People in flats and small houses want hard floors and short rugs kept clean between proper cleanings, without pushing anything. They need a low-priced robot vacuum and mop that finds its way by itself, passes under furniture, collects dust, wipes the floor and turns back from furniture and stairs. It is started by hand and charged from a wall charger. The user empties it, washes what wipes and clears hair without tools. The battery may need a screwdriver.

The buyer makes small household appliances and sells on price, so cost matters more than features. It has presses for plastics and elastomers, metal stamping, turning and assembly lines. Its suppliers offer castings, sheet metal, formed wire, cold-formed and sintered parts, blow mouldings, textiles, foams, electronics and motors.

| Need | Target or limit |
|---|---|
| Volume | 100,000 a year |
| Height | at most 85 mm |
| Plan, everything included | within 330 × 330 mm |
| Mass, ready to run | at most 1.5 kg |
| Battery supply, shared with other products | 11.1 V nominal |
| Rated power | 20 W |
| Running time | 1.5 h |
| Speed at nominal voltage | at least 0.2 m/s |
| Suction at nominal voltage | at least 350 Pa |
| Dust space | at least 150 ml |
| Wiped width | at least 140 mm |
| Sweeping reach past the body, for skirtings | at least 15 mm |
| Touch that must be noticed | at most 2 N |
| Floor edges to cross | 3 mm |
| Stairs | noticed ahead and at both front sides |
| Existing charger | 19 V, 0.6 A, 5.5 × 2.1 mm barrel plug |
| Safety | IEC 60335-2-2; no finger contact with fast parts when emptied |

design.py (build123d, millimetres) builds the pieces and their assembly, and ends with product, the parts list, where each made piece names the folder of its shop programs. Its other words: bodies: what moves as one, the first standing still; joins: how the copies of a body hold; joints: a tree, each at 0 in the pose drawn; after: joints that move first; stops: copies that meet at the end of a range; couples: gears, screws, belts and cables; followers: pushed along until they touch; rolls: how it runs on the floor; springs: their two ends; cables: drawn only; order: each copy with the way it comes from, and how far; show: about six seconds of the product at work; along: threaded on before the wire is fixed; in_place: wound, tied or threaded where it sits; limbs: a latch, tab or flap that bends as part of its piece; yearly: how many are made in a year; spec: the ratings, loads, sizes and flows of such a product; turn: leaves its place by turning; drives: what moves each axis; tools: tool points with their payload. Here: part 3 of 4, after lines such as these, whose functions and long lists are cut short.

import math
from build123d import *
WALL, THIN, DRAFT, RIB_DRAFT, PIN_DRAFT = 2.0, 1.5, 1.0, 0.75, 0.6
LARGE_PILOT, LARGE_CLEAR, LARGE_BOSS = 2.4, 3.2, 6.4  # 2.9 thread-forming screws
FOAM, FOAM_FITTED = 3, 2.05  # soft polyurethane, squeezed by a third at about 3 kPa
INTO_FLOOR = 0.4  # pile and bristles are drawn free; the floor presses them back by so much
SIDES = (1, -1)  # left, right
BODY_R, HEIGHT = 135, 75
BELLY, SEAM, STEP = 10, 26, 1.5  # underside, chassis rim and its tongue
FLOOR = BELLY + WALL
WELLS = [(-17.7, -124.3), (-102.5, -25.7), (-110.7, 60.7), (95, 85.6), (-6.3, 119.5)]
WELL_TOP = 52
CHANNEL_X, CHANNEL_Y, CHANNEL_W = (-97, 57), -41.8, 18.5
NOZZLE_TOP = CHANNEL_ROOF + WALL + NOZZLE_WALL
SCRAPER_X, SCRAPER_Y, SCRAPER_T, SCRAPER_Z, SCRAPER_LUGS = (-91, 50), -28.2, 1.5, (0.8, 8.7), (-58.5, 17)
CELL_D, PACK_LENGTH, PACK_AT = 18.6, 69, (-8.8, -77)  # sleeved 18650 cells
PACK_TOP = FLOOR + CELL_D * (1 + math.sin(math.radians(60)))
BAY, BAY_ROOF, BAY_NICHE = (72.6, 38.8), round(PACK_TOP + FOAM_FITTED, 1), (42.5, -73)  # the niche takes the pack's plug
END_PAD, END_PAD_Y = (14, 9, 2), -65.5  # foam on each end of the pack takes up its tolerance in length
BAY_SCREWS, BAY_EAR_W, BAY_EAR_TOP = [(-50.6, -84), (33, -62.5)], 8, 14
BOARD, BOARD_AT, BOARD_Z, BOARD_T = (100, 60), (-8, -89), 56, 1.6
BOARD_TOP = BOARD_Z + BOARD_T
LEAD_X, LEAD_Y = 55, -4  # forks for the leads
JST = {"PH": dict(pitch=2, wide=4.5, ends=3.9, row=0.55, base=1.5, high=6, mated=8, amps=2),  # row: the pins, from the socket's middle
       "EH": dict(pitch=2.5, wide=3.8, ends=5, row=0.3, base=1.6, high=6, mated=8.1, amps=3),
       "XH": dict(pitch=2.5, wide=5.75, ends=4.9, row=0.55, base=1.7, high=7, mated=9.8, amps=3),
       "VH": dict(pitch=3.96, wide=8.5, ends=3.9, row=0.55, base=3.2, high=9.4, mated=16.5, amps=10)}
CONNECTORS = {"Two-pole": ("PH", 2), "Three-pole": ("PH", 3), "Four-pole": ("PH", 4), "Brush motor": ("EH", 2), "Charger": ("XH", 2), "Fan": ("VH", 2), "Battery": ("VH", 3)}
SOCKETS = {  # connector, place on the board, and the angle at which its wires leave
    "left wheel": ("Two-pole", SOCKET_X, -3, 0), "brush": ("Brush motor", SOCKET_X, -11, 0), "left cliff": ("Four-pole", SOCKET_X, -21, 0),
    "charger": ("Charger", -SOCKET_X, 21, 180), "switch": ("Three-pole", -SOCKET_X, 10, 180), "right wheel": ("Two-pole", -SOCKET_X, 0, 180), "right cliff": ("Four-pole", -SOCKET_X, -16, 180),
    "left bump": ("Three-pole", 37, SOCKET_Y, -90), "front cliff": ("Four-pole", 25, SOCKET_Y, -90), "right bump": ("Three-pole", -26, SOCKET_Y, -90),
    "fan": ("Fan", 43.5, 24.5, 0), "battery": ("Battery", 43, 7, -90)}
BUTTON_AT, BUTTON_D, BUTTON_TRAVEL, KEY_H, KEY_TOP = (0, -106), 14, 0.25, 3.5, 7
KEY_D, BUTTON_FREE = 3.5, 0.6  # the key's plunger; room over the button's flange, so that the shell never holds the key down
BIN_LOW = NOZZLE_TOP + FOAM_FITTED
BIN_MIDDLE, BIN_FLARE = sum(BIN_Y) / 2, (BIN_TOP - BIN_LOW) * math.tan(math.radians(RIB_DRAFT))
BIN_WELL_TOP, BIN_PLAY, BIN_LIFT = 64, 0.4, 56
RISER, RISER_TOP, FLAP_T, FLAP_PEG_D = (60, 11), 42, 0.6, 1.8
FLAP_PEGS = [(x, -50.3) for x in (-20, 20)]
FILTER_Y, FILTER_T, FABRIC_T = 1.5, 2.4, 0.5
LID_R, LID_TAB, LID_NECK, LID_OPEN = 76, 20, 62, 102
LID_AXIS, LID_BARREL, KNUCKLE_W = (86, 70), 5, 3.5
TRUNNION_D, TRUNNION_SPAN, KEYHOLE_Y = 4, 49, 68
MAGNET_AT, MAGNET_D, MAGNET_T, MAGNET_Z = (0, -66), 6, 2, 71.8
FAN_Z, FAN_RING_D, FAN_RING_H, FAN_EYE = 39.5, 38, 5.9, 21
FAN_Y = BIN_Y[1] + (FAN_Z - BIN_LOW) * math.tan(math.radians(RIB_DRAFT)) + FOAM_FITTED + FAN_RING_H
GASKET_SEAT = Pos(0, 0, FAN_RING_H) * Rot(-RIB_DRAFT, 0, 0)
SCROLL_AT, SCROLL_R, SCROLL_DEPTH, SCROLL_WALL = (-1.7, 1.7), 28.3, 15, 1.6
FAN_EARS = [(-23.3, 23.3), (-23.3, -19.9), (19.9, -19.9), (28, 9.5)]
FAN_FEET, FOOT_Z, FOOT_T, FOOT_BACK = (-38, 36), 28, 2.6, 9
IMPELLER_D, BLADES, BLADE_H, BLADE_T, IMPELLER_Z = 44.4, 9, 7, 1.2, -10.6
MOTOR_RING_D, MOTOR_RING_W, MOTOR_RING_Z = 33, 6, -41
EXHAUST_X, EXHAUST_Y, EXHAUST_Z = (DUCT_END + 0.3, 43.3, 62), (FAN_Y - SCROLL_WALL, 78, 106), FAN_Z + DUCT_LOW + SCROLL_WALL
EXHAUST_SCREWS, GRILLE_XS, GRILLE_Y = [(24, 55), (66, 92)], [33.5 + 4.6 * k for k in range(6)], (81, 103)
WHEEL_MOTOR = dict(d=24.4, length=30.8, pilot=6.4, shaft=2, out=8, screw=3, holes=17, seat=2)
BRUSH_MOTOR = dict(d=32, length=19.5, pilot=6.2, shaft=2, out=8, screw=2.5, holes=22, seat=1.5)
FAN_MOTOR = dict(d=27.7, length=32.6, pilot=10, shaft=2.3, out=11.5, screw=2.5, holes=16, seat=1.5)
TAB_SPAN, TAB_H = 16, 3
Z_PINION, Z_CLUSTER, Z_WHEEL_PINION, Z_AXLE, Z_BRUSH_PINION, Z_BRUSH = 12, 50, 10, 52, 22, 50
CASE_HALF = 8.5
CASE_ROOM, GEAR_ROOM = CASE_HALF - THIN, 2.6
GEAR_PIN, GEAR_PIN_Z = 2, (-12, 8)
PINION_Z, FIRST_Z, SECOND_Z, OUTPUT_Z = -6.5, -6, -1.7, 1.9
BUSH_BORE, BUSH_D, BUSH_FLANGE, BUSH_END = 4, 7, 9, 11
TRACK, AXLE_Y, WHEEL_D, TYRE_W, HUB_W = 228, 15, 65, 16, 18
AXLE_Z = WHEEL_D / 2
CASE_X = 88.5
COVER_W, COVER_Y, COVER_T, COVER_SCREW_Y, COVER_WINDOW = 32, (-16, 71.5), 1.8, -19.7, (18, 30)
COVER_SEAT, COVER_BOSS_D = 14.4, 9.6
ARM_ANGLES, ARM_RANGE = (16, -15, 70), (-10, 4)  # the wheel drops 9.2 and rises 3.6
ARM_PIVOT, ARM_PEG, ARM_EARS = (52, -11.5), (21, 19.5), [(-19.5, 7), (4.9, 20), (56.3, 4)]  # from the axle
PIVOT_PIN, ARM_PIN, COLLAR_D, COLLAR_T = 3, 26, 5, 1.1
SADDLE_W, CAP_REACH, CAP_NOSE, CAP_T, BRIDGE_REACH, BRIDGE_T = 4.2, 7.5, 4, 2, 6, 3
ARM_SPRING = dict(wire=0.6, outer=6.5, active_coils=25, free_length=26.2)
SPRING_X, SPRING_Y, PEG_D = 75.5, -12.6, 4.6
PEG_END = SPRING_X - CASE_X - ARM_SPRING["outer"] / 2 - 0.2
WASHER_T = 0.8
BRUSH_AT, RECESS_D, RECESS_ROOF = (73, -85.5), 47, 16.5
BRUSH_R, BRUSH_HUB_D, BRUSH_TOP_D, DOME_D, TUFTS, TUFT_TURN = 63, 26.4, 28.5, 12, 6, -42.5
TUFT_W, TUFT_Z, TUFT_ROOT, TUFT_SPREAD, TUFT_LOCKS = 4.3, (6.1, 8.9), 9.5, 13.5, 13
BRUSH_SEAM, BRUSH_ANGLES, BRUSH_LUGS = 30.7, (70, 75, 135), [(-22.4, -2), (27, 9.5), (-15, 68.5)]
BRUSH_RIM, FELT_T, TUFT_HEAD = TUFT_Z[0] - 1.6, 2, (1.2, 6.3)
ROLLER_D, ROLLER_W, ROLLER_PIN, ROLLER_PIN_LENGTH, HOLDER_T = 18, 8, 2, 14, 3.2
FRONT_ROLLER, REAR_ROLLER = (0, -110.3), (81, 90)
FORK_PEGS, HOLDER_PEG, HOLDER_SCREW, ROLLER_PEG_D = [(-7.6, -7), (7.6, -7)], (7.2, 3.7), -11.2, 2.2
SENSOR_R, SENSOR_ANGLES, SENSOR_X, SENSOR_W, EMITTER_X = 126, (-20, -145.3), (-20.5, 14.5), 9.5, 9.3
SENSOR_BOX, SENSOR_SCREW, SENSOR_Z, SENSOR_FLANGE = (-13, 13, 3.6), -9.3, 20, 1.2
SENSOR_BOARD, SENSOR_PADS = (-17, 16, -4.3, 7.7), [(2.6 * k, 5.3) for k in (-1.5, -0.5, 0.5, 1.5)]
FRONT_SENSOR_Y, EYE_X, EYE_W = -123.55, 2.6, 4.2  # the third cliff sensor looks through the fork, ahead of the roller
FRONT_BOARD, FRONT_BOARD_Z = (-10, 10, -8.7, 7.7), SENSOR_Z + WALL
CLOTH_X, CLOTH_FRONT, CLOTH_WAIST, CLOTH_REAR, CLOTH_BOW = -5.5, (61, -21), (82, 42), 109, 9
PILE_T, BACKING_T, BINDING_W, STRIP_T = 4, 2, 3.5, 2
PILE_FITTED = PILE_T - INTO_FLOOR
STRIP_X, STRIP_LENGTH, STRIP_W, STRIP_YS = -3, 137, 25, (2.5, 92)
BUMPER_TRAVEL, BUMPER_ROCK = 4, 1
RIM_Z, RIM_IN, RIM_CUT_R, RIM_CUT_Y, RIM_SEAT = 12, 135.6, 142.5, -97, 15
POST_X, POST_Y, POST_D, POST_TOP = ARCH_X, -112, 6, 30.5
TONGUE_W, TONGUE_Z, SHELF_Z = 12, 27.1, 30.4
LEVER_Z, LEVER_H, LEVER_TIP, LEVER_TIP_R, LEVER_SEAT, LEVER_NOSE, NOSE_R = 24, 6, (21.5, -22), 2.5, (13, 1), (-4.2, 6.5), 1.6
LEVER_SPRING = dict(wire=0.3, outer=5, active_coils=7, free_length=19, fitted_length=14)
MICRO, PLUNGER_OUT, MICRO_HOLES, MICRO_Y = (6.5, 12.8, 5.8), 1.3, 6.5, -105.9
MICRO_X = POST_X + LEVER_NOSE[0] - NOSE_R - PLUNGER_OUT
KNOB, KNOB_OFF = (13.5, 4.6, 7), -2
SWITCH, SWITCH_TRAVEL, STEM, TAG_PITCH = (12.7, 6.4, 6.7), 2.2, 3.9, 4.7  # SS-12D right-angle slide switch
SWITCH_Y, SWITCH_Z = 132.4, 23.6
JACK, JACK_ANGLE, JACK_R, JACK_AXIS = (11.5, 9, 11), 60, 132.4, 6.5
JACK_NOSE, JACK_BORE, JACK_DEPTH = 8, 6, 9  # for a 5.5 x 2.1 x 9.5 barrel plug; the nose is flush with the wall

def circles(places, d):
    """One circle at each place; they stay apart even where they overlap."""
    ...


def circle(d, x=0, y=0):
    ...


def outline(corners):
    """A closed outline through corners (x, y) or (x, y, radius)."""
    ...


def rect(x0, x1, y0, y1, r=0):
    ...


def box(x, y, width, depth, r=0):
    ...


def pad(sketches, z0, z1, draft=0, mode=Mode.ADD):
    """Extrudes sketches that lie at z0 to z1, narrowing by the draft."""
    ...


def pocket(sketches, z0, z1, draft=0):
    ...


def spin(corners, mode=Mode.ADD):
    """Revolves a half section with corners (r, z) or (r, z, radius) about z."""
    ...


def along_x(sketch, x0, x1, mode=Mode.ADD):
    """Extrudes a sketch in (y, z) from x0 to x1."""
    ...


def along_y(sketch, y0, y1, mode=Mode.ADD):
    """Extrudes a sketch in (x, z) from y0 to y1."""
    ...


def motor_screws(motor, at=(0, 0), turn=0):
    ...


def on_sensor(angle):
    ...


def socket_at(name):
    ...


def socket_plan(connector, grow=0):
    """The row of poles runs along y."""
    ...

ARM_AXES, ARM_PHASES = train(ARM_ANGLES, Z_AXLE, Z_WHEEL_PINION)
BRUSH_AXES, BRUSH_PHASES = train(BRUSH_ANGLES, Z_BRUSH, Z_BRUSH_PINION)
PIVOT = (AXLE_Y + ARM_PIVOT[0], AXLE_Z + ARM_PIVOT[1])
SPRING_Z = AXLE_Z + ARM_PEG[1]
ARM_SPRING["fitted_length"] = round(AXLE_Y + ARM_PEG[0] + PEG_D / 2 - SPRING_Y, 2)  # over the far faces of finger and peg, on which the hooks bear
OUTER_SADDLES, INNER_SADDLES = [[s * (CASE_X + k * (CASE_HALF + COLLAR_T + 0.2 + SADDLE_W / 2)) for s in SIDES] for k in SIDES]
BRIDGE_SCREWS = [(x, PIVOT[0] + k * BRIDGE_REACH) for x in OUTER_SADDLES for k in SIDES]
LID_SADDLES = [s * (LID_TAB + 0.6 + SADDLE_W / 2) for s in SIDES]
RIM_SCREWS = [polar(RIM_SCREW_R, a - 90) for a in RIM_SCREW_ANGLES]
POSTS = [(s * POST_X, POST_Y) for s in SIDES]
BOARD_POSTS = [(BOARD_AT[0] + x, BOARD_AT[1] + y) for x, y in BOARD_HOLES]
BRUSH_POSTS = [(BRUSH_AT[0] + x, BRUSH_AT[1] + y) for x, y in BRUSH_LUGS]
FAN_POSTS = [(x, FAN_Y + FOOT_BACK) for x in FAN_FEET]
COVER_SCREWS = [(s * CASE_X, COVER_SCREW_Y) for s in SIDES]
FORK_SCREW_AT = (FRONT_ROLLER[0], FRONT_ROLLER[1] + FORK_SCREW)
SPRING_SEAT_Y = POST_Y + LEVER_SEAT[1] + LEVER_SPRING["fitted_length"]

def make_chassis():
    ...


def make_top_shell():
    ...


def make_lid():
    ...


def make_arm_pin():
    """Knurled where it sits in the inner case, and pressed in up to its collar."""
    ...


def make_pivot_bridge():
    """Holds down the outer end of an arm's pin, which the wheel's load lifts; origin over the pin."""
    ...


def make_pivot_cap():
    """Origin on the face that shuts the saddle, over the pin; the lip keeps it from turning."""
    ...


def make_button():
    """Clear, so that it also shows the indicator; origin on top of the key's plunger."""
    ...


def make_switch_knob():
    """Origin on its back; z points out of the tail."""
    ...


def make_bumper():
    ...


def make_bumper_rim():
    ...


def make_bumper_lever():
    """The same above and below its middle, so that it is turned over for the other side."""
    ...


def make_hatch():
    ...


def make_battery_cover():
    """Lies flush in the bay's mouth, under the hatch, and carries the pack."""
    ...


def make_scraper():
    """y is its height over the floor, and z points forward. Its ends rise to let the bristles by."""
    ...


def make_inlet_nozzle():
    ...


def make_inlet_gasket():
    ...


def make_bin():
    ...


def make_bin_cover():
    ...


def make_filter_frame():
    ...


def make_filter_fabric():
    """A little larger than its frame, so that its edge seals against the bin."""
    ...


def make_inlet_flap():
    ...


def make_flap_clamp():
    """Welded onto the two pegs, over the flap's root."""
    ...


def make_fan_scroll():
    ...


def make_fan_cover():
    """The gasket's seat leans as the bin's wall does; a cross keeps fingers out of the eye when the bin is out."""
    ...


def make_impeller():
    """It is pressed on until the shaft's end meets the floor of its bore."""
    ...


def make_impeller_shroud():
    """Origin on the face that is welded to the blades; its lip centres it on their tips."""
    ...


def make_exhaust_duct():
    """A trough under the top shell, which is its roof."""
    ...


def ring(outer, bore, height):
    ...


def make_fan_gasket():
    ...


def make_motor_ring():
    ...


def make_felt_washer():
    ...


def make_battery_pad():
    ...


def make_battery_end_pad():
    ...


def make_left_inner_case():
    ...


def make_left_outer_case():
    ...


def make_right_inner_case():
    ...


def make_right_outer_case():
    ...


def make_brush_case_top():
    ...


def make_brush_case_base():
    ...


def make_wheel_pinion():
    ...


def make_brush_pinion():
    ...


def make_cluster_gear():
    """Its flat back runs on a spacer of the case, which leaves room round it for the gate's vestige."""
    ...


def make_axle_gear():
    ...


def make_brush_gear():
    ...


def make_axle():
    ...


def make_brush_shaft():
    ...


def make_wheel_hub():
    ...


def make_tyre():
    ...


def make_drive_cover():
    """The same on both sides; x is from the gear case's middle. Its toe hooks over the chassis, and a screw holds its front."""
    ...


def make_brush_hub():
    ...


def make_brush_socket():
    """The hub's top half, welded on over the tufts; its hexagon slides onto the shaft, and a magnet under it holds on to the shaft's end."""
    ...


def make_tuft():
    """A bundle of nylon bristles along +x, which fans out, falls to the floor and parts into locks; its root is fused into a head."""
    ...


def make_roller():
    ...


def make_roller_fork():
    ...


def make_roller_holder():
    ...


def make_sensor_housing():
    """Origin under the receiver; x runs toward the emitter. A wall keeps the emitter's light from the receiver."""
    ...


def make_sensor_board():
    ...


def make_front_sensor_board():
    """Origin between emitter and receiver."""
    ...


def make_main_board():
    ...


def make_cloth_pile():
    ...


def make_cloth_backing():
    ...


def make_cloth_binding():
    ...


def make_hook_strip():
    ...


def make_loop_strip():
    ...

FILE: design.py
# Bought parts
def screw(d, length, tapping=True):
    """Pan head with a cross recess."""
    head, high = {2.2: (4.2, 1.8), 2.9: (5.5, 2.4), 2.5: (5, 2.1), 3: (5.6, 2.4)}[d]
    tip = [(0.1 * d, -length), (d / 2, 0.8 * d - length)] if tapping else [(0.38 * d, -length), (d / 2, 0.12 * d - length)]
    with BuildPart() as part:
        spin([(0, -length), *tip, (d / 2, 0), (head / 2, 0), (head / 2, high, high / 2), (0, high)])
        pocket([box(0, 0, 0.52 * head, 0.14 * head), box(0, 0, 0.14 * head, 0.52 * head)], high, 0.4 * high)
    return part.part


def dowel(d, length):
    with BuildPart() as part:
        pad(circle(d), 0, length)
        chamfer(part.edges().filter_by(GeomType.CIRCLE), d / 10)
    return part.part


def make_bush():
    """Origin under the flange."""
    with BuildPart() as bush:
        spin([(BUSH_BORE / 2, -1), (BUSH_FLANGE / 2, -1), (BUSH_FLANGE / 2, 0), (BUSH_D / 2, 0), (BUSH_D / 2, BUSH_END - CASE_ROOM - 0.3), (BUSH_D / 2 - 0.3, BUSH_END - CASE_ROOM), (BUSH_BORE / 2, BUSH_END - CASE_ROOM)])
    return bush.part


def make_magnet():
    with BuildPart() as magnet:
        pad(circle(MAGNET_D), 0, MAGNET_T)
        chamfer(magnet.edges().filter_by(GeomType.CIRCLE), 0.15)
    return magnet.part


def coil(spring):
    return ring(spring["outer"], spring["outer"] - 2 * spring["wire"], spring["fitted_length"])


def make_arm_spring():
    """The eye of its rear hook lies round the arm's peg."""
    # The front hook stands across the rear one
    with BuildPart() as spring:
        add(coil(ARM_SPRING))
        along_y(circle(PEG_D, 0, ARM_SPRING["fitted_length"] - PEG_D / 2 - 0.3), -ARM_SPRING["outer"], ARM_SPRING["outer"], Mode.SUBTRACT)
    return spring.part


def motor_can(motor):
    """The shaft points along +z from the front face at z = 0; two solder tabs stand on the back."""
    r, back, bore = motor["d"] / 2, -motor["length"], motor["shaft"] / 2 + 0.02
    with BuildPart() as can:
        spin([(bore, 1.4), (motor["pilot"] / 2, 1.4), (motor["pilot"] / 2, 0), (r, 0, 1), (r, back, 0.5), (3.5, back), (3.5, back - 1.5), (bore, back - 1.5), (bore, back + 2.5), (r - 2.5, back + 2.5), (r - 2.5, -3.5), (bore, -3.5)])
        pad([box(s * TAB_SPAN / 2, 0, 0.5, 2) for s in SIDES], back, back - TAB_H)
        pocket(circles(motor_screws(motor), motor["screw"]), 0, -3.5)
    return can.part


def motor_rotor(motor):
    r, back, shaft = motor["d"] / 2 - 3, -motor["length"], motor["shaft"] / 2
    with BuildPart() as rotor:
        spin([(0, motor["out"]), (shaft - 0.2, motor["out"]), (shaft, motor["out"] - 0.2), (shaft, -3.6), (2, -3.6), (2, -5), (r, -5), (r, back + 6), (2, back + 6), (2, back + 2.6), (shaft, back + 2.6), (shaft, back - 1), (0, back - 1)])
    return rotor.part


def make_battery():
    """Three cells in a sleeve; origin under the middle."""
    half, wide = PACK_LENGTH / 2, CELL_D * (1 + math.sqrt(3)) / 2
    with BuildPart() as pack:
        along_x(outline([(-wide, 0, CELL_D / 2), (wide, 0, CELL_D / 2), (0, wide * math.sqrt(3), CELL_D / 2)]), -half, half)
        fillet([edge for face in pack.faces().filter_by(Axis.X) for edge in face.edges()], 1)
    return pack.part


def make_microswitch():
    """The plunger points along +x from the face at x = 0."""
    deep, long, thick = MICRO
    with BuildPart() as body:
        pad(rect(-deep, 0, -long / 2, long / 2, 0.4), -thick / 2, thick / 2)
        for y in (-5, 0, 5):
            along_x(box(y, 0, 0.4, 1.2), -deep, -deep - 3)
        along_x(box(0, 0, 2.5, 3), 0, -2.5 - PLUNGER_OUT + 0.1, Mode.SUBTRACT)
        pocket(circles([(1.5 - deep, s * MICRO_HOLES / 2) for s in SIDES], 2), -thick, thick)
        along_x(box(0, 0, 3.5, 3), -1, -2.5 - PLUNGER_OUT + 0.1, Mode.SUBTRACT)
    return body.part


def make_microswitch_plunger():
    with BuildPart() as plunger:
        along_x(box(0, 0, 2.4, 2.9), -2.5, PLUNGER_OUT)
        along_x(box(0, 0, 3.4, 2.9), -2.5, -1)
    return plunger.part


def make_key():
    """6 x 6 tactile switch."""
    with BuildPart() as key:
        pad(box(0, 0, 6, 6, 0.4), 0, KEY_H)
        pocket(circle(KEY_D + 0.1), KEY_H, KEY_H - 1)
        pocket(circle(KEY_D + 1.1), KEY_H - 1, KEY_H - 2 - BUTTON_TRAVEL)
    return key.part


def make_key_plunger():
    with BuildPart() as plunger:
        spin([(0, KEY_H - 2), (KEY_D / 2 + 0.5, KEY_H - 2), (KEY_D / 2 + 0.5, KEY_H - 1), (KEY_D / 2, KEY_H - 1), (KEY_D / 2, KEY_TOP - 0.2), (KEY_D / 2 - 0.2, KEY_TOP), (0, KEY_TOP)])
    return plunger.part


def make_main_switch():
    """Slide switch; its stem points along +y from the face at y = 0, its tags up."""
    wide, deep, high = SWITCH
    with BuildPart() as body:
        pad(rect(-wide / 2, wide / 2, -deep, 0), -high / 2, high / 2)
        pad([box(x, -deep + 1, 0.9, 0.4) for x in (-TAG_PITCH, 0, TAG_PITCH)], high / 2, high / 2 + 3)
        along_y(box(0, 0, STEM + 3 + SWITCH_TRAVEL, STEM + 1.1), -0.5, -3.1, Mode.SUBTRACT)
        along_y(box(0, 0, STEM + SWITCH_TRAVEL + 0.2, STEM + 0.1), 0, -0.5, Mode.SUBTRACT)
    return body.part


def make_switch_slider():
    with BuildPart() as slider:
        along_y(box(0, 0, STEM + 3, STEM + 1), -0.55, -3.05)
        along_y(box(0, 0, STEM, STEM), -0.55, BODY_R + 0.3 - SWITCH_Y + KNOB[1] - 1.6)
    return slider.part


def make_jack():
    """Origin at the root of its nose; the plug comes in along -x."""
    (long, wide, high), face = JACK, BODY_R - JACK_R
    with BuildPart() as jack:
        pad(rect(-long, 0, -wide / 2, wide / 2), -JACK_AXIS, high - JACK_AXIS)
        pad([box(1.5 - long, s * 2.5, 0.4, 2) for s in SIDES], high - JACK_AXIS, high - JACK_AXIS + 3)
        along_x(circle(JACK_NOSE), 0, face)
        along_x(circle(JACK_BORE), face, face - JACK_DEPTH, Mode.SUBTRACT)
        along_x(circle(2), face - JACK_DEPTH, face - 1.5)
    return jack.part


def socket(connector):
    """The key is on +x."""
    size = JST[CONNECTORS[connector][0]]
    with BuildPart() as part:
        pad(socket_plan(connector), 0, size["high"])
        pocket([socket_plan(connector, -0.5), box(size["wide"] / 2 - 0.25, 0, 1, 1.6)], size["high"], size["base"])
    return part.part


def plug(connector):
    size = JST[CONNECTORS[connector][0]]
    with BuildPart() as part:
        pad([socket_plan(connector, -0.525), box(size["wide"] / 2 - 0.35, 0, 0.7, 1.5)], size["base"], size["high"])
        pad(socket_plan(connector), size["high"], size["mated"])
    return part.part


def make_diode():
    """3 mm infrared emitter or phototransistor; the lens points along +z from the board's face."""
    with BuildPart() as diode:
        pad([box(s * 1.27, 0, 0.5, 0.5) for s in SIDES], 0, 3.5)
        spin([(0, 3.5), (1.9, 3.5), (1.9, 4.5), (1.5, 4.5), (1.5, 8.7, 1.4), (0, 8.7)])
    return diode.part


# Places
ARM_FRAMES = {s: Location(Plane((s * CASE_X, AXLE_Y, AXLE_Z), x_dir=(0, 1, 0), z_dir=(1, 0, 0))) for s in SIDES}
ARMS = [(ARM_FRAMES[s], s, ARM_AXES, ARM_PHASES) for s in SIDES]
BRUSH_TRAIN = (Pos(*BRUSH_AT, BRUSH_SEAM), -1, BRUSH_AXES, BRUSH_PHASES)
TRAINS = [*ARMS, BRUSH_TRAIN]
FAN = Location(Plane((0, FAN_Y, FAN_Z), x_dir=(1, 0, 0), z_dir=(0, -1, 0)))
FAN_MOTOR_AT = FAN * Pos(0, 0, -SCROLL_DEPTH)
JACK_AT = Rot(0, 0, JACK_ANGLE) * Pos(JACK_R, 0, SEAM)
SWITCH_AT = Pos(0, SWITCH_Y, SWITCH_Z)
MICRO_AT = [Pos(s * MICRO_X, MICRO_Y, LEVER_Z) * Rot(0, 90 - s * 90, 0) for s in SIDES]
FRONT_SENSOR = Pos(0, FRONT_SENSOR_Y, FRONT_BOARD_Z)
SIDE_SENSORS = [on_sensor(a) * Pos(0, 0, SENSOR_Z) for a in SENSOR_ANGLES]
BRUSH = Pos(*BRUSH_AT) * Rot(0, 0, TUFT_TURN)
OVER, TO_X, TO_REAR, TO_FRONT = Rot(0, 180, 0), Rot(0, 90, 0), Rot(-90, 0, 0), Rot(90, 0, 0)


def in_case(gears, at, z, turn=0, back=False):
    """A place in a gear case; the piece's z points toward the output, or back."""
    frame, way = gears[:2]
    return frame * Pos(*at, way * z) * Rot(0, 0, turn) * Rot(180 * ((way < 0) != back), 0, 0)


def gear_at(gears, k, z):
    return in_case(gears, gears[2][k], z, gears[3][k])


def motor_at(gears):
    return in_case(gears, gears[2][3], -CASE_HALF, (BRUSH_ANGLES if gears is BRUSH_TRAIN else ARM_ANGLES)[2] + 90)


def wheel_at(gears):
    return in_case(gears, (0, 0), TRACK / 2 - CASE_X)


def sockets_of(connector):
    return [socket_at(name) for name, place in SOCKETS.items() if place[0] == connector]


def point(place, x=0, y=0, z=0):
    return [round(v, 3) for v in (place * Pos(x, y, z)).position]


if __name__ == "__main__":
    lever, cap, cluster, pinion, axle_gear, axle = make_bumper_lever(), make_pivot_cap(), make_cluster_gear(), make_wheel_pinion(), make_axle_gear(), make_axle()
    hub, tyre, drive_cover, roller, tuft, bush = make_wheel_hub(), make_tyre(), make_drive_cover(), make_roller(), make_tuft(), make_bush()
    sensor_housing, sensor_board, diode, magnet = make_sensor_housing(), make_sensor_board(), make_diode(), make_magnet()
    microswitch, plunger, hook_strip, loop_strip = make_microswitch(), make_microswitch_plunger(), make_hook_strip(), make_loop_strip()
    wheel_can, wheel_rotor, arm_spring, lever_spring = motor_can(WHEEL_MOTOR), motor_rotor(WHEEL_MOTOR), make_arm_spring(), coil(LEVER_SPRING)
    short_screw, middle_screw, long_screw, large_screw = screw(2.2, 6.5), screw(2.2, 9.5), screw(2.2, 13), screw(2.9, 9.5)
    m3_screw, m25_screw, washer, small_washer = screw(3, 5, False), screw(2.5, 4, False), ring(9, LARGE_CLEAR, WASHER_T), ring(8, 2.7, WASHER_T)
    gear_pin, roller_pin, arm_pin = dowel(GEAR_PIN, GEAR_PIN_Z[1] - GEAR_PIN_Z[0]), dowel(ROLLER_PIN, ROLLER_PIN_LENGTH), make_arm_pin()
    bridge, end_pad, sockets, plugs = make_pivot_bridge(), make_battery_end_pad(), {name: socket(name) for name in CONNECTORS}, {name: plug(name) for name in CONNECTORS}
    assembly = Compound(children=[
        Pos() * make_chassis(),  # Chassis-1
        Pos() * make_top_shell(),  # Top shell-1
        *[Pos(*at, WELL_TOP - WALL) * OVER * large_screw for at in WELLS],  # Shell screw
        Pos() * make_lid(),  # Lid-1
        *[Pos(*MAGNET_AT, z) * magnet for z in (MAGNET_Z, MAGNET_Z - 0.1 - MAGNET_T)],  # Magnet
        *[Pos(x, PIVOT[0], PIVOT[1] + PIVOT_PIN / 2) * cap for x in INNER_SADDLES],  # Pivot cap
        *[Pos(x, LID_AXIS[0], LID_AXIS[1] - TRUNNION_D / 2) * OVER * cap for x in LID_SADDLES],  # Pivot cap
        *[Pos(x, PIVOT[0] + CAP_REACH, PIVOT[1] + PIVOT_PIN / 2 + CAP_T) * short_screw for x in INNER_SADDLES],  # Cap screw
        *[Pos(x, LID_AXIS[0] + CAP_REACH, LID_AXIS[1] - TRUNNION_D / 2 - CAP_T) * OVER * short_screw for x in LID_SADDLES],  # Cap screw
        *[Pos(x, PIVOT[0], PIVOT[1] + PIVOT_PIN / 2) * bridge for x in OUTER_SADDLES],  # Pivot bridge
        *[Pos(*at, PIVOT[1] + PIVOT_PIN / 2 + BRIDGE_T) * middle_screw for at in BRIDGE_SCREWS],  # Bridge screw
        Pos() * make_bumper(),  # Bumper-1
        Pos() * make_bumper_rim(),  # Bumper rim-1
        *[Pos(*at, RIM_Z + 1.4) * OVER * middle_screw for at in RIM_SCREWS],  # Rim screw
        *[Pos(*at, LEVER_Z) * Rot(0, 90 - s * 90, 0) * lever for s, at in zip(SIDES, POSTS)],  # Bumper lever
        *[Pos(s * (POST_X + LEVER_SEAT[0]), POST_Y + LEVER_SEAT[1], LEVER_Z) * TO_REAR * lever_spring for s in SIDES],  # Lever spring
        *[Pos(*at, POST_TOP) * washer for at in POSTS],  # Post washer
        *[Pos(*at, POST_TOP + WASHER_T) * large_screw for at in POSTS],  # Post screw
        *[at * microswitch for at in MICRO_AT],  # Bump switch
        *[at * plunger for at in MICRO_AT],  # Bump switch plunger
        ARM_FRAMES[1] * make_left_inner_case(),  # Left inner case-1
        ARM_FRAMES[1] * make_left_outer_case(),  # Left outer case-1
        ARM_FRAMES[-1] * make_right_inner_case(),  # Right inner case-1
        ARM_FRAMES[-1] * make_right_outer_case(),  # Right outer case-1
        *[in_case(arm, at, CASE_HALF - WALL) * long_screw for arm in ARMS for at in ARM_EARS],  # Case screw
        *[in_case(arm, ARM_PEG, PEG_END, back=True) * small_washer for arm in ARMS],  # Peg washer
        *[in_case(arm, ARM_PEG, PEG_END - WASHER_T, back=True) * short_screw for arm in ARMS],  # Peg screw
        *[in_case(arm, ARM_PIVOT, 0) * arm_pin for arm in ARMS],  # Arm pin
        *[Pos(s * SPRING_X, SPRING_Y, SPRING_Z) * TO_REAR * Rot(0, 0, 90) * arm_spring for s in SIDES],  # Arm spring
        *[motor_at(arm) * wheel_can for arm in ARMS],  # Wheel motor
        *[motor_at(arm) * wheel_rotor for arm in ARMS],  # Wheel motor rotor
        *[motor_at(arm) * Pos(*at, WHEEL_MOTOR["seat"]) * m3_screw for arm in ARMS for at in motor_screws(WHEEL_MOTOR)],  # Wheel motor screw
        *[gear_at(arm, 3, PINION_Z) * pinion for arm in ARMS],  # Wheel pinion
        *[gear_at(gears, 2, FIRST_Z) * cluster for gears in TRAINS],  # First cluster gear
        *[gear_at(gears, 1, SECOND_Z) * cluster for gears in TRAINS],  # Second cluster gear
        *[gear_at(gears, k, GEAR_PIN_Z[0]) * gear_pin for gears in TRAINS for k in (1, 2)],  # Gear pin
        *[in_case(gears, (0, 0), s * CASE_ROOM, back=s < 0) * bush for gears in TRAINS for s in (-1, 1)],  # Bush
        *[gear_at(arm, 0, OUTPUT_Z) * axle_gear for arm in ARMS],  # Axle gear
        *[gear_at(arm, 0, 0) * axle for arm in ARMS],  # Axle
        *[wheel_at(arm) * Rot(0, 0, 90 - 90 * arm[1]) * hub for arm in ARMS],  # Wheel hub
        *[wheel_at(arm) * Rot(0, 0, 90 - 90 * arm[1]) * tyre for arm in ARMS],  # Tyre
        *[Pos(s * CASE_X, 0) * drive_cover for s in SIDES],  # Drive cover
        *[Pos(*at, COVER_SEAT - COVER_T) * OVER * large_screw for at in COVER_SCREWS],  # Cover screw
        BRUSH_TRAIN[0] * make_brush_case_top(),  # Brush case top-1
        BRUSH_TRAIN[0] * make_brush_case_base(),  # Brush case base-1
        *[Pos(*at, BRUSH_SEAM + THIN) * large_screw for at in BRUSH_POSTS],  # Brush case screw
        motor_at(BRUSH_TRAIN) * motor_can(BRUSH_MOTOR),  # Brush motor-1
        motor_at(BRUSH_TRAIN) * motor_rotor(BRUSH_MOTOR),  # Brush motor rotor-1
        *[motor_at(BRUSH_TRAIN) * Pos(*at, BRUSH_MOTOR["seat"]) * m25_screw for at in motor_screws(BRUSH_MOTOR)],  # Brush motor screw
        gear_at(BRUSH_TRAIN, 3, PINION_Z) * make_brush_pinion(),  # Brush pinion-1
        gear_at(BRUSH_TRAIN, 0, OUTPUT_Z) * make_brush_gear(),  # Brush gear-1
        in_case(BRUSH_TRAIN, (0, 0), 0, TUFT_TURN) * make_brush_shaft(),  # Brush shaft-1
        Pos(*BRUSH_AT, BRUSH_SEAM - BUSH_END - FELT_T) * make_felt_washer(),  # Felt washer-1
        BRUSH * make_brush_hub(),  # Brush hub-1
        BRUSH * make_brush_socket(),  # Brush socket-1
        BRUSH * Pos(0, 0, TUFT_Z[1] - MAGNET_T) * magnet,  # Brush magnet-1
        *[BRUSH * Rot(0, 0, 360 * k / TUFTS) * tuft for k in range(TUFTS)],  # Tuft
        FAN * make_fan_scroll(),  # Fan scroll-1
        FAN * make_fan_cover(),  # Fan cover-1
        *[FAN * Pos(*at, SCROLL_WALL) * short_screw for at in FAN_EARS],  # Fan case screw
        *[Pos(*at, FOOT_Z + FOOT_T) * large_screw for at in FAN_POSTS],  # Fan foot screw
        FAN_MOTOR_AT * motor_can(FAN_MOTOR),  # Fan motor-1
        FAN_MOTOR_AT * motor_rotor(FAN_MOTOR),  # Fan motor rotor-1
        *[FAN_MOTOR_AT * Pos(*at, FAN_MOTOR["seat"]) * m25_screw for at in motor_screws(FAN_MOTOR)],  # Fan motor screw
        FAN * Pos(0, 0, IMPELLER_Z) * make_impeller(),  # Impeller-1
        FAN * Pos(0, 0, IMPELLER_Z + 1.4 + BLADE_H) * make_impeller_shroud(),  # Impeller shroud-1
        FAN * GASKET_SEAT * make_fan_gasket(),  # Fan gasket-1
        FAN * Pos(0, 0, MOTOR_RING_Z) * make_motor_ring(),  # Motor ring-1
        Pos() * make_exhaust_duct(),  # Exhaust duct-1
        *[Pos(*at, EXHAUST_Z - THIN) * OVER * short_screw for at in EXHAUST_SCREWS],  # Duct screw
        Pos(0, CHANNEL_Y) * make_inlet_nozzle(),  # Inlet nozzle-1
        Pos(0, CHANNEL_Y, NOZZLE_TOP) * make_inlet_gasket(),  # Inlet gasket-1
        Pos() * make_bin(),  # Bin-1
        Pos() * make_bin_cover(),  # Bin cover-1
        Pos(0, 0, RISER_TOP) * make_inlet_flap(),  # Inlet flap-1
        Pos(0, 0, RISER_TOP + FLAP_T) * make_flap_clamp(),  # Flap clamp-1
        Pos(0, FILTER_Y + FILTER_T) * TO_FRONT * make_filter_frame(),  # Filter frame-1
        Pos(0, FILTER_Y) * TO_FRONT * make_filter_fabric(),  # Filter fabric-1
        Pos() * make_hatch(),  # Hatch-1
        Pos(0, SCRAPER_Y) * TO_FRONT * make_scraper(),  # Scraper-1
        Pos(*PACK_AT, FLOOR) * make_battery(),  # Battery-1
        Pos(*PACK_AT, BAY_ROOF - FOAM) * make_battery_pad(),  # Battery pad-1
        *[Pos(PACK_AT[0] + s * PACK_LENGTH / 2, END_PAD_Y, FLOOR + CELL_D / 2) * Rot(0, s * 90, 0) * end_pad for s in SIDES],  # Battery end pad
        Pos() * make_battery_cover(),  # Battery cover-1
        *[Pos(*at, FLOOR) * OVER * middle_screw for at in BAY_SCREWS],  # Battery cover screw

        *[Pos(*at, ROLLER_D / 2) * TO_X * roller for at in (FRONT_ROLLER, REAR_ROLLER)],  # Roller
        *[Pos(x - ROLLER_PIN_LENGTH / 2, y, ROLLER_D / 2) * TO_X * roller_pin for x, y in (FRONT_ROLLER, REAR_ROLLER)],  # Roller pin
        Pos(*FRONT_ROLLER) * make_roller_fork(),  # Roller fork-1
        Pos(*FORK_SCREW_AT, FRONT_BOARD_Z + BOARD_T) * middle_screw,  # Fork screw-1
        Pos(*REAR_ROLLER) * make_roller_holder(),  # Roller holder-1
        Pos(REAR_ROLLER[0] + HOLDER_SCREW, REAR_ROLLER[1], BELLY - HOLDER_T + WALL) * OVER * short_screw,  # Holder screw-1
        *[on_sensor(a) * sensor_housing for a in SENSOR_ANGLES],  # Sensor housing
        *[at * sensor_board for at in SIDE_SENSORS],  # Sensor board
        FRONT_SENSOR * make_front_sensor_board(),  # Front sensor board-1
        *[at * Pos(x, 0) * OVER * diode for at, x in zip([*SIDE_SENSORS, FRONT_SENSOR], (EMITTER_X, EMITTER_X, EYE_X))],  # Cliff emitter
        *[at * Pos(x, 0) * OVER * diode for at, x in zip([*SIDE_SENSORS, FRONT_SENSOR], (0, 0, -EYE_X))],  # Cliff receiver
        *[at * Pos(SENSOR_SCREW, 0, BOARD_T) * short_screw for at in SIDE_SENSORS],  # Sensor screw
        Pos(*BOARD_AT, BOARD_Z) * make_main_board(),  # Main board-1
        *[Pos(*at, BOARD_TOP) * large_screw for at in BOARD_POSTS],  # Board screw
        *[at * sockets["Two-pole"] for at in sockets_of("Two-pole")],  # Two-pole socket
        *[at * plugs["Two-pole"] for at in sockets_of("Two-pole")],  # Two-pole plug
        *[at * sockets["Three-pole"] for at in sockets_of("Three-pole")],  # Three-pole socket
        *[at * plugs["Three-pole"] for at in sockets_of("Three-pole")],  # Three-pole plug
        *[at * sockets["Four-pole"] for at in sockets_of("Four-pole")],  # Four-pole socket
        *[at * plugs["Four-pole"] for at in sockets_of("Four-pole")],  # Four-pole plug
        socket_at("brush") * sockets["Brush motor"],  # Brush motor socket-1
        socket_at("brush") * plugs["Brush motor"],  # Brush motor plug-1
        socket_at("charger") * sockets["Charger"],  # Charger socket-1
        socket_at("charger") * plugs["Charger"],  # Charger plug-1
        socket_at("fan") * sockets["Fan"],  # Fan socket-1
        socket_at("fan") * plugs["Fan"],  # Fan plug-1
        socket_at("battery") * sockets["Battery"],  # Battery socket-1
        socket_at("battery") * plugs["Battery"],  # Battery plug-1
        Pos(*BUTTON_AT, BOARD_TOP) * make_key(),  # Start key-1
        Pos(*BUTTON_AT, BOARD_TOP) * make_key_plunger(),  # Start key plunger-1
        Pos(*BUTTON_AT, BOARD_TOP + KEY_TOP) * make_button(),  # Button-1
        SWITCH_AT * make_main_switch(),  # Main switch-1
        SWITCH_AT * Pos(-SWITCH_TRAVEL / 2, 0) * make_switch_slider(),  # Main switch slider-1
        Pos(KNOB_OFF, BODY_R + 0.3, SWITCH_Z) * TO_REAR * make_switch_knob(),  # Switch knob-1
        JACK_AT * make_jack(),  # Charging jack-1
        Pos(CLOTH_X, 0, -INTO_FLOOR) * make_cloth_pile(),  # Cloth pile-1
        Pos(CLOTH_X, 0, PILE_FITTED) * make_cloth_backing(),  # Cloth backing-1
        Pos(CLOTH_X, 0, -INTO_FLOOR) * make_cloth_binding(),  # Cloth binding-1
        *[Pos(CLOTH_X, y, PILE_FITTED + BACKING_T) * loop_strip for y in STRIP_YS],  # Loop strip
        *[Pos(STRIP_X, y, BELLY - STRIP_T) * hook_strip for y in STRIP_YS],  # Hook strip
    ])


# The product
BLACK, GLOSS, DARK = "#2e2e30 plastic", "#1a1a1c plastic", "#262628 plastic"
UP, DOWN, LEFT, FRONT, REAR = [0, 0, 1], [0, 0, -1], [1, 0, 0], [0, -1, 0], [0, 1, 0]
NAMES = ("left", "right", "brush")
CLIFF_COLOURS = ("red", "yellow", "black", "orange")
WIRE_D, HEAVY_D = 1.3, 1.8  # 24 and 20 AWG


def made(material, finish, *names, **more):
    return {name: {"folder": name.lower().replace(" ", "_"), "material": material, "finish": finish, **more} for name in names}


def standard(bought, *names, finish="blackened steel"):
    return {name: {"bought": bought, "finish": finish} for name in names}


def unit(bought, finish, material, grams, **more):
    return {"bought": bought, "finish": finish, "material": material, "grams": grams, **more}


def motor_unit(name, bought, motor, can, rotor):
    threads = [{"male": False, "d": motor["screw"], "pitch": {3: 0.5, 2.5: 0.45}[motor["screw"]], "from": [x, y, 0], "to": [x, y, -3.5]} for x, y in motor_screws(motor)]
    return {name: unit(bought, "zinc steel", "steel", can, threads=threads), name + " rotor": unit(bought, "steel", "steel", rotor)}


def copies(name, first, last=None):
    return [f"{name}-{k}" for k in range(first, (last or first) + 1)]


def put(names, way=None, travel=40):
    return {"put": [names] if isinstance(names, str) else names, **({"from": way, "travel": travel} if way else {})}


def group(name, *steps):
    return {"group": name, "steps": list(steps)}


def hinge(name, on, at, axis, **more):
    return {"name": name, "type": "hinge", "on": on, "moves": name, "at": at, "axis": axis, **more}


def slide(name, at, axis, travel, **more):
    return {"name": name, "type": "slide", "on": "frame", "moves": name, "at": at, "axis": axis, "range": [0, travel], **more}


def train_parts(k):
    """Names of one gear train's copies: motor, rotor, pinion, output gear, shaft, motor-side case, output-side case, output joint."""
    if k == 3:
        return "Brush motor-1", "Brush motor rotor-1", "Brush pinion-1", "Brush gear-1", "Brush shaft-1", "Brush case top-1", "Brush case base-1", "brush"
    side = NAMES[k - 1]
    return f"Wheel motor-{k}", f"Wheel motor rotor-{k}", f"Wheel pinion-{k}", f"Axle gear-{k}", f"Axle-{k}", f"{side.title()} inner case-1", f"{side.title()} outer case-1", f"{side} wheel"


def train_steps(k, out, screws):
    motor, rotor, pinion, gear, shaft, near, far, _ = train_parts(k)
    back = [-v for v in out]
    return [put(near), put([motor, rotor], back, 15), put(screws, out, 20), put(pinion, out, 20), put(f"Bush-{2 * k - 1}", out, 20), put(copies("Gear pin", 2 * k - 1, 2 * k), out, 25),
            put(f"First cluster gear-{k}", out, 20), put(f"Second cluster gear-{k}", out, 20),
            group(f"output {k}", put(shaft), put(gear, out, 35)), put(f"@output {k}", out, 25),
            group(f"case half {k}", put(far), put(f"Bush-{2 * k}", back, 20)), put(f"@case half {k}", out, 35)]


def arm_steps(k, side):
    out, back = [side, 0, 0], [-side, 0, 0]
    return group(f"arm {k}", *train_steps(k, out, copies("Wheel motor screw", 2 * k - 1, 2 * k)), put(copies("Case screw", 3 * k - 2, 3 * k), out, 20),
                 put(f"Arm pin-{k}", back, 30), put(f"Peg washer-{k}", back, 10), put(f"Peg screw-{k}", back, 10),
                 group(f"wheel {k}", put(f"Wheel hub-{k}"), put(f"Tyre-{k}", back, 22)), put(f"@wheel {k}", out, 25))


def wire(corners, colour, d, body="frame"):
    """A wire past the corners, which are rounded; its start is fast to the body."""
    corners = [Vector(corner) for corner in corners]
    through = [(corners[0], corners[1] - corners[0])]
    for a, b, c in zip(corners, corners[1:], corners[2:]):
        before, after = (b - a).normalized(), (c - b).normalized()
        room = [(b - end).length * (0.9 if end is corners[0] or end is corners[-1] else 0.49) for end in (a, c)]
        cut = min(4 * d * math.tan(math.radians(before.get_angle(after)) / 2) + 0.5, *room)
        through += [(b - before * cut, before), (b + after * cut, after)]
    through.append((corners[-1], corners[-1] - corners[-2]))
    return {"d": d, "finish": f"{colour} plastic", "through": [[body if i < 3 else "frame", [round(v, 2) for v in at], [round(v, 3) for v in heading.normalized()]] for i, (at, heading) in enumerate(through)]}


def pole(name, k, out=0, rise=0):
    """Where a wire leaves its plug, or a point beyond."""
    series, poles = CONNECTORS[SOCKETS[name][0]]
    return point(socket_at(name), out, (k - (poles - 1) / 2) * JST[series]["pitch"], JST[series]["mated"] + rise)


def leads(name, ends, way, via, colours=("red", "black"), body="frame", d=WIRE_D):
    """One wire from each terminal, which it leaves along `way`, past the points via and round into its plug."""
    wires = []
    for k, (end, colour) in enumerate(zip(ends, colours)):
        lane = Vector(1, 1, 1) * (k - (len(ends) - 1) / 2) * 0.75 * d
        wires.append(wire([end, Vector(end) + Vector(way), *[Vector(p) + lane for p in via], pole(name, k, 7.5 * d, 3.4 * d), pole(name, k, 0, 3.4 * d), pole(name, k)], colour, d, body))
    return wires


def fork(side, z):
    """Two points that take a lead through the fork beside the bin."""
    return [(side * LEAD_X, LEAD_Y + run, z) for run in (20, -10)]


def pack_lead(k, colour):
    """The pack's own lead lies in a loop along its sloping side, and is long enough to be plugged in with the pack outside."""
    x, y, z = pole("battery", k)
    wall, high, low, start, turn = PACK_AT[1] - BAY[1] / 2 + 1.8, PACK_TOP - 2.2, z - 11 + 2 * k, PACK_AT[0] + PACK_LENGTH / 2 - 4 - 4 * k, PACK_AT[0] - 10 + 2 * k
    sleeve = PACK_AT[1] - math.sqrt((CELL_D / 2) ** 2 - (high - PACK_TOP + CELL_D / 2) ** 2)
    return wire([(start, sleeve, high), (start - 12, wall + 2 * k, high), (turn, wall + 2 * k, high), (turn, wall, low), (x, wall, low), (x, y, low), (x, y, z)], colour, HEAVY_D)


def motor_tabs(place, motor):
    return [point(place, s * TAB_SPAN / 2, 0, -motor["length"] - TAB_H) for s in SIDES]


def cliff_pads(place):
    return [point(place, *at, BOARD_T) for at in SENSOR_PADS]


def bump_tags(place):
    return [point(place, -MICRO[0] - 3, y) for y in (-5, 0)]


WHEEL_RATIO = Z_CLUSTER / Z_WHEEL_PINION * Z_CLUSTER / Z_PINION * Z_AXLE / Z_PINION
BRUSH_RATIO = Z_CLUSTER / Z_BRUSH_PINION * Z_CLUSTER / Z_PINION * Z_BRUSH / Z_PINION
GEAR_YIELD, PACK_VOLTS, MOTOR_VOLTS = 0.85 ** 3, 11.1, 12
PER_RPM = 6 * PACK_VOLTS / MOTOR_VOLTS  # degrees a second on the pack, for each rpm of a motor's rating
SIDE_KEYS = list(zip((1, 2), SIDES, NAMES))
CASE_AXES = [LEFT, LEFT, UP]
SENSOR_BOARDS = ["Sensor board-1", "Sensor board-2", "Front sensor board-1"]
PLUGGED = [(f"{name} socket-{k}", f"{name} plug-{k}") for name in CONNECTORS for k in range(1, len(sockets_of(name)) + 1)]

product = {
    "name": "Robot vacuum and mop",
    "yearly": 100000,
    "pieces": {
        **made("ABS", BLACK, "Chassis", "Drive cover", "Battery cover", "Bumper rim"),
        **made("ABS", "#3e3e40 plastic", "Hatch"),
        **made("ABS", GLOSS, "Top shell", "Lid", "Bumper", "Switch knob", "Brush hub", "Brush socket", "Roller fork", "Roller holder", "Wheel hub"),
        **made("ABS", DARK, "Left inner case", "Left outer case", "Right inner case", "Right outer case", "Brush case top", "Brush case base", "Pivot cap", "Pivot bridge", "Fan scroll", "Fan cover", "Exhaust duct", "Filter frame"),
        **made("ABS", "grey plastic", "Impeller", "Impeller shroud"),
        **made("ABS", "clear", "Inlet nozzle", "Bin", "Bin cover", "Flap clamp", "Button"),
        **made("PC", DARK, "Sensor housing"),
        **made("acetal (POM)", "white plastic", "First cluster gear", "Axle gear", "Brush gear"),
        **made("acetal (POM)", DARK, "Roller", "Bumper lever"),
        **made("PA6", "#e6dcc0 plastic", "Second cluster gear", "Wheel pinion", "Brush pinion"),
        **made("TPE", "black rubber", "Tyre", "Scraper"),
        **made("rubber EPDM", "black rubber", "Motor ring"),
        **made("silicone", "#5a5753 rubber", "Inlet flap", flexible=True),
        **made("foam", "dark grey foam", "Inlet gasket", "Fan gasket", "Battery pad", "Battery end pad"),
        **made("felt", "dark grey felt", "Felt washer"),
        **made("fabric", "white fabric", "Filter fabric"),
        **made("fabric", "#a9cde8 fabric", "Cloth pile", "Cloth backing"),
        **made("cold-heading steel C10C", "nickel", "Axle", "Brush shaft", "Arm pin"),
        **made("spring steel", "steel", "Arm spring", "Lever spring"),
        **made("FR4", "blue", "Main board"),
        **made("FR4", "black", "Sensor board", "Front sensor board"),
        **standard("TAPPING 2.9x9.5", "Shell screw", "Post screw", "Cover screw", "Brush case screw", "Fan foot screw", "Board screw"),
        **standard("TAPPING 2.2x6.5", "Cap screw", "Peg screw", "Fan case screw", "Sensor screw", "Holder screw", "Duct screw"),
        **standard("TAPPING 2.2x9.5", "Rim screw", "Fork screw", "Bridge screw", "Battery cover screw"),
        **standard("TAPPING 2.2x13", "Case screw"),
        # The motor screws are bought with a nylon locking patch
        **standard("ISO7045 M3x5", "Wheel motor screw", finish="zinc steel"),
        **standard("ISO7045 M2.5x4", "Brush motor screw", "Fan motor screw", finish="zinc steel"),
        **standard("ISO2338 2x20", "Gear pin", finish="steel"),
        **standard("ISO2338 2x14", "Roller pin", finish="steel"),
        **standard("MAGNET 6x2", "Magnet", "Brush magnet", finish="nickel"),
        **motor_unit("Wheel motor", "brushed DC motor 370, 12 V 2 W, 6500 rpm, 2.2 mN m, knurled shaft", WHEEL_MOTOR, 36, 15),
        **motor_unit("Brush motor", "brushed DC motor 500, 12 V 2.4 W, 5800 rpm, 2.5 mN m, knurled shaft", BRUSH_MOTOR, 26, 11),
        **motor_unit("Fan motor", "brushed DC motor 365, 12 V 10 W, 14000 rpm, 4.5 mN m, knurled shaft", FAN_MOTOR, 42, 18),
        "Post washer": unit("large washer 3.2 x 9 x 0.8 (ISO 7093)", "zinc steel", "steel", 0.35),
        "Peg washer": unit("large washer 2.7 x 8 x 0.8 (DIN 9021)", "zinc steel", "steel", 0.3),
        "Bush": unit("oil-filled sintered bronze flanged bush 4 x 7 x 5", "bronze", "sintered bronze", 1),
        "Battery": unit("lithium-ion battery pack 11.1 V 2200 mAh, three 18650 cells, with protection board and thermistor", "#2f6fd0 plastic", "lithium-ion cells", 140),
        "Bump switch": unit("subminiature microswitch 30 V 0.1 A, 0.75 N", "black plastic", "PBT", 0.5),
        "Bump switch plunger": unit("subminiature microswitch 30 V 0.1 A, 0.75 N", "red plastic", "PBT", 0.05),
        "Start key": unit("tactile switch 6 x 6 x 7, 12 V 50 mA", "black plastic", "PA6", 0.25),
        "Start key plunger": unit("tactile switch 6 x 6 x 7, 12 V 50 mA", "black plastic", "PA6", 0.05),
        "Main switch": unit("slide switch SS-12D with detent, 30 V 3 A", "zinc steel", "steel", 1.2),
        "Main switch slider": unit("slide switch SS-12D with detent, 30 V 3 A", "black plastic", "PA6", 0.2),
        "Charging jack": unit("DC jack 5.5 x 2.1 with round nose and solder tags, 30 V 2 A", "black plastic", "PBT", 1.6),
        **{f"{name} {half}": unit(f"JST {series} connector, {poles} poles, {JST[series]['amps']} A", "white plastic", "PA6", round(0.035 * poles * JST[series]["amps"], 2))
           for name, (series, poles) in CONNECTORS.items() for half in ("socket", "plug")},
        "Cliff emitter": unit("infrared LED 3 mm, 940 nm, 20 mA", "clear", "epoxy", 0.15),
        "Cliff receiver": unit("infrared phototransistor 3 mm with daylight filter", "black plastic", "epoxy", 0.15),
        "Tuft": unit("nylon brush bristles, 54 long, in a fused bundle", "white plastic", "PA6", 0.8, flexible=True),
        "Cloth binding": unit("polyester binding tape 12 mm, folded", "#7dbbea fabric", "fabric", 2),
        "Hook strip": unit("hook-and-loop tape 25 mm, hook side self-adhesive", "#1a1a1a fabric", "fabric", 1.6),
        "Loop strip": unit("hook-and-loop tape 25 mm, hook side self-adhesive", "white fabric", "fabric", 1),
    },
    "bodies": {
        "frame": ["Chassis-1"],
        **{f"{side} arm": [*train_parts(k)[5:7], f"Wheel motor-{k}", f"Arm pin-{k}", f"Peg washer-{k}", f"Peg screw-{k}", *copies("Case screw", 3 * k - 2, 3 * k),
                           *[copy for name in ("Wheel motor screw", "Gear pin", "Bush") for copy in copies(name, 2 * k - 1, 2 * k)]] for k, _, side in SIDE_KEYS},
        **{f"{side} wheel": [f"{name}-{k}" for name in ("Axle", "Axle gear", "Wheel hub", "Tyre")] for k, _, side in SIDE_KEYS},
        "brush": ["Brush shaft-1", "Brush gear-1", "Brush socket-1", "Brush magnet-1", "Brush hub-1", *copies("Tuft", 1, TUFTS)],
        **{f"{name} second gear": [f"Second cluster gear-{k}"] for k, name in enumerate(NAMES, 1)},
        **{f"{name} first gear": [f"First cluster gear-{k}"] for k, name in enumerate(NAMES, 1)},
        **{f"{name} rotor": list(train_parts(k)[1:3]) for k, name in enumerate(NAMES, 1)},
        "fan": ["Fan motor rotor-1", "Impeller-1", "Impeller shroud-1"],
        "front roller": ["Roller-1"],
        "rear roller": ["Roller-2"],
        "bumper": ["Bumper-1", "Bumper rim-1", *copies("Rim screw", 1, 3)],
        **{f"{side} lever": [f"Bumper lever-{k}"] for k, _, side in SIDE_KEYS},
        **{f"{side} plunger": [f"Bump switch plunger-{k}"] for k, _, side in SIDE_KEYS},
        "lid": ["Lid-1", "Magnet-1"],
        "bin": ["Bin-1", "Bin cover-1", "Inlet flap-1", "Flap clamp-1", "Filter frame-1", "Filter fabric-1"],
        "button": ["Button-1", "Start key plunger-1"],
        "switch": ["Main switch slider-1", "Switch knob-1"],
    },
    "joins": [
        *[[a, b, "press"] for k in (1, 2, 3) for _, rotor, pinion, gear, shaft, near, far, _ in [train_parts(k)]
          for a, b in ((pinion, rotor), (gear, shaft), (f"Bush-{2 * k - 1}", near), (f"Bush-{2 * k}", far), (f"Gear pin-{2 * k - 1}", near), (f"Gear pin-{2 * k}", near))],
        *[join for k in (1, 2) for join in (
            [f"Wheel hub-{k}", f"Axle-{k}", "press"], [f"Tyre-{k}", f"Wheel hub-{k}", "press"], [f"Arm pin-{k}", train_parts(k)[5], "press"],
            [f"Bump switch-{k}", "Chassis-1", "glue"], [f"Hook strip-{k}", "Chassis-1", "glue"], [f"Loop strip-{k}", "Cloth backing-1", "sew"])],
        *[[f"Cliff {eye}-{k}", board, "solder"] for k, board in enumerate(SENSOR_BOARDS, 1) for eye in ("emitter", "receiver")],
        # The tufts' heads also lock them in the hub, between its welded halves
        *[[name, "Brush hub-1", "press"] for name in copies("Tuft", 1, TUFTS)],
        *[[name, "Main board-1", "solder"] for name in ("Start key-1", *[pair[0] for pair in PLUGGED])],
        ["Brush hub-1", "Brush socket-1", "weld"], ["Brush magnet-1", "Brush socket-1", "glue"], ["Brush magnet-1", "Brush shaft-1", "magnet"], ["Felt washer-1", "Brush case base-1", "glue"],
        ["Impeller-1", "Fan motor rotor-1", "press"], ["Impeller shroud-1", "Impeller-1", "weld"], ["Motor ring-1", "Fan motor-1", "press"], ["Fan gasket-1", "Fan cover-1", "glue"],
        ["Inlet nozzle-1", "Chassis-1", "weld"], ["Inlet gasket-1", "Inlet nozzle-1", "glue"],
        ["Bin cover-1", "Bin-1", "snap"], ["Flap clamp-1", "Bin-1", "weld"], ["Filter fabric-1", "Filter frame-1", "glue"],
        ["Hatch-1", "Chassis-1", "snap"], ["Scraper-1", "Hatch-1", "press"], ["Battery pad-1", "Chassis-1", "glue"],
        *[[name, "Battery-1", "glue"] for name in copies("Battery end pad", 1, 2)],
        ["Magnet-1", "Lid-1", "glue"], ["Magnet-2", "Top shell-1", "glue"],
        ["Button-1", "Start key plunger-1", "glue"], ["Switch knob-1", "Main switch slider-1", "glue"],
        ["Cloth pile-1", "Cloth backing-1", "sew"], ["Cloth binding-1", "Cloth backing-1", "sew"],
    ],
    "joints": [
        # The arms drop when the robot is lifted, and also rise on the floor when a wheel rides over a sill
        *[hinge(f"{side} arm", "frame", [s * CASE_X, *PIVOT], [-1, 0, 0], range=list(ARM_RANGE), lifted=True) for _, s, side in SIDE_KEYS],
        *[hinge(joint, "frame" if name == "brush" else f"{name} arm", point(gear_at(gears, i, 0)), axis)
          for k, (name, gears, axis) in enumerate(zip(NAMES, TRAINS, CASE_AXES), 1) for i, joint in enumerate((train_parts(k)[7], f"{name} second gear", f"{name} first gear", f"{name} rotor"))],
        hinge("fan", "frame", point(FAN), REAR),
        hinge("front roller", "frame", [*FRONT_ROLLER, ROLLER_D / 2], LEFT),
        hinge("rear roller", "frame", [*REAR_ROLLER, ROLLER_D / 2], LEFT),
        {"name": "bumper", "type": "turn-slide", "on": "frame", "moves": "bumper", "at": [0, POST_Y, TONGUE_Z], "axis": REAR, "about": UP,
         "range": {"slide": [0, BUMPER_TRAVEL], "turn": [-BUMPER_ROCK, BUMPER_ROCK]}, "after": {"bumper.slide": BUMPER_TRAVEL / 2}},
        *[hinge(f"{side} lever", "frame", [s * POST_X, POST_Y, LEVER_Z], [0, 0, s], range=[0, 10.5]) for _, s, side in SIDE_KEYS],
        *[slide(f"{side} plunger", [s * MICRO_X, MICRO_Y, LEVER_Z], [-s, 0, 0], PLUNGER_OUT - 0.1) for _, s, side in SIDE_KEYS],
        hinge("lid", "frame", [0, *LID_AXIS], [-1, 0, 0], range=[0, LID_OPEN], holds_by="hand"),  # two magnets keep it shut, and its weight keeps it open
        slide("bin", [0, BIN_MIDDLE, BIN_LOW], UP, BIN_LIFT, comes_out=True, holds_by="hand", after={"lid": LID_OPEN}),
        slide("button", [*BUTTON_AT, HEIGHT], DOWN, BUTTON_TRAVEL, holds_by=["Start key plunger-1", "Start key-1"]),
        slide("switch", point(SWITCH_AT), LEFT, SWITCH_TRAVEL, holds_by=["Main switch slider-1", "Main switch-1"]),
    ],
    "limbs": [{"name": "flap", "of": "Inlet flap-1", "box": [[-RISER[0], FLAP_PEGS[0][1] + 1.8, -1], [RISER[0], CHANNEL_Y + RISER[1], 2]],
               "at": [0, FLAP_PEGS[0][1] + 1.8, RISER_TOP + FLAP_T], "axis": LEFT, "range": [0, 60]}],
    "stops": [
        *[{"joint": f"{side} arm", "at": at, "between": [train_parts(k)[6], other]} for k, _, side in SIDE_KEYS for at, other in zip(ARM_RANGE, ("Chassis-1", "Top shell-1"))],
        *[{"joint": "bumper.slide", "at": at, "between": ["Bumper-1", "Chassis-1"]} for at in (0, BUMPER_TRAVEL)],
        *[{"joint": "lid", "at": at, "between": ["Lid-1", "Top shell-1"]} for at in (0, LID_OPEN)],
        {"joint": "bin", "at": 0, "between": ["Bin-1", "Chassis-1"]},
        *[{"joint": "button", "at": at, "between": ["Start key plunger-1", "Start key-1"]} for at in (0, BUTTON_TRAVEL)],
        *[{"joint": "switch", "at": at, "between": ["Main switch slider-1", "Main switch-1"]} for at in (0, SWITCH_TRAVEL)],
    ],
    "couples": [couple for k, name in enumerate(NAMES, 1) for _, _, pinion, gear, _, _, _, output in [train_parts(k)] for couple in (
        {"follows": f"{name} second gear", "drive": output, "ratio": -(Z_BRUSH if k == 3 else Z_AXLE) / Z_PINION, "between": [f"Second cluster gear-{k}", gear]},
        {"follows": f"{name} first gear", "drive": f"{name} second gear", "ratio": -Z_CLUSTER / Z_PINION, "between": [f"First cluster gear-{k}", f"Second cluster gear-{k}"]},
        {"follows": f"{name} rotor", "drive": f"{name} first gear", "ratio": -Z_CLUSTER / (Z_BRUSH_PINION if k == 3 else Z_WHEEL_PINION), "between": [pinion, f"First cluster gear-{k}"]})],
    "followers": [follower for k, _, side in SIDE_KEYS for follower in (
        {"joint": f"{side} lever", "between": [f"Bumper lever-{k}", "Bumper-1"], "toward": -1},
        {"joint": f"{side} plunger", "between": [f"Bump switch plunger-{k}", f"Bumper lever-{k}"], "toward": -1})],
    "springs": [spring for k, s, side in SIDE_KEYS for spring in (
        {"copy": f"Arm spring-{k}", "from": ["frame", [s * SPRING_X, SPRING_Y, SPRING_Z]], "to": [f"{side} arm", [s * SPRING_X, SPRING_Y + ARM_SPRING["fitted_length"], SPRING_Z]]},
        {"copy": f"Lever spring-{k}", "from": ["frame", [s * (POST_X + LEVER_SEAT[0]), SPRING_SEAT_Y, LEVER_Z]], "to": [f"{side} lever", [s * (POST_X + LEVER_SEAT[0]), POST_Y + LEVER_SEAT[1], LEVER_Z]]})],
    "drives": [
        *[{"joint": f"{side} wheel", "by": list(train_parts(k)[:2]), "rated": round(0.0022 * WHEEL_RATIO * GEAR_YIELD, 2), "peak": 0.6, "speed": round(6500 * PER_RPM / WHEEL_RATIO)} for k, _, side in SIDE_KEYS],
        {"joint": "brush", "by": list(train_parts(3)[:2]), "rated": round(0.0025 * BRUSH_RATIO * GEAR_YIELD, 2), "peak": 0.3, "speed": round(5800 * PER_RPM / BRUSH_RATIO)},
        {"joint": "fan", "by": ["Fan motor-1", "Fan motor rotor-1"], "rated": 0.0045, "peak": 0.025, "speed": round(14000 * PER_RPM)},
    ],
    "tools": [{"on": "Bin-1", "at": [0, BIN_MIDDLE, FAN_Z], "payload_kg": 0.1}],
    "rolls": {"along": FRONT, "wheels": [["left wheel", "Tyre-1"], ["right wheel", "Tyre-2"], ["front roller", "Roller-1"], ["rear roller", "Roller-2"]]},
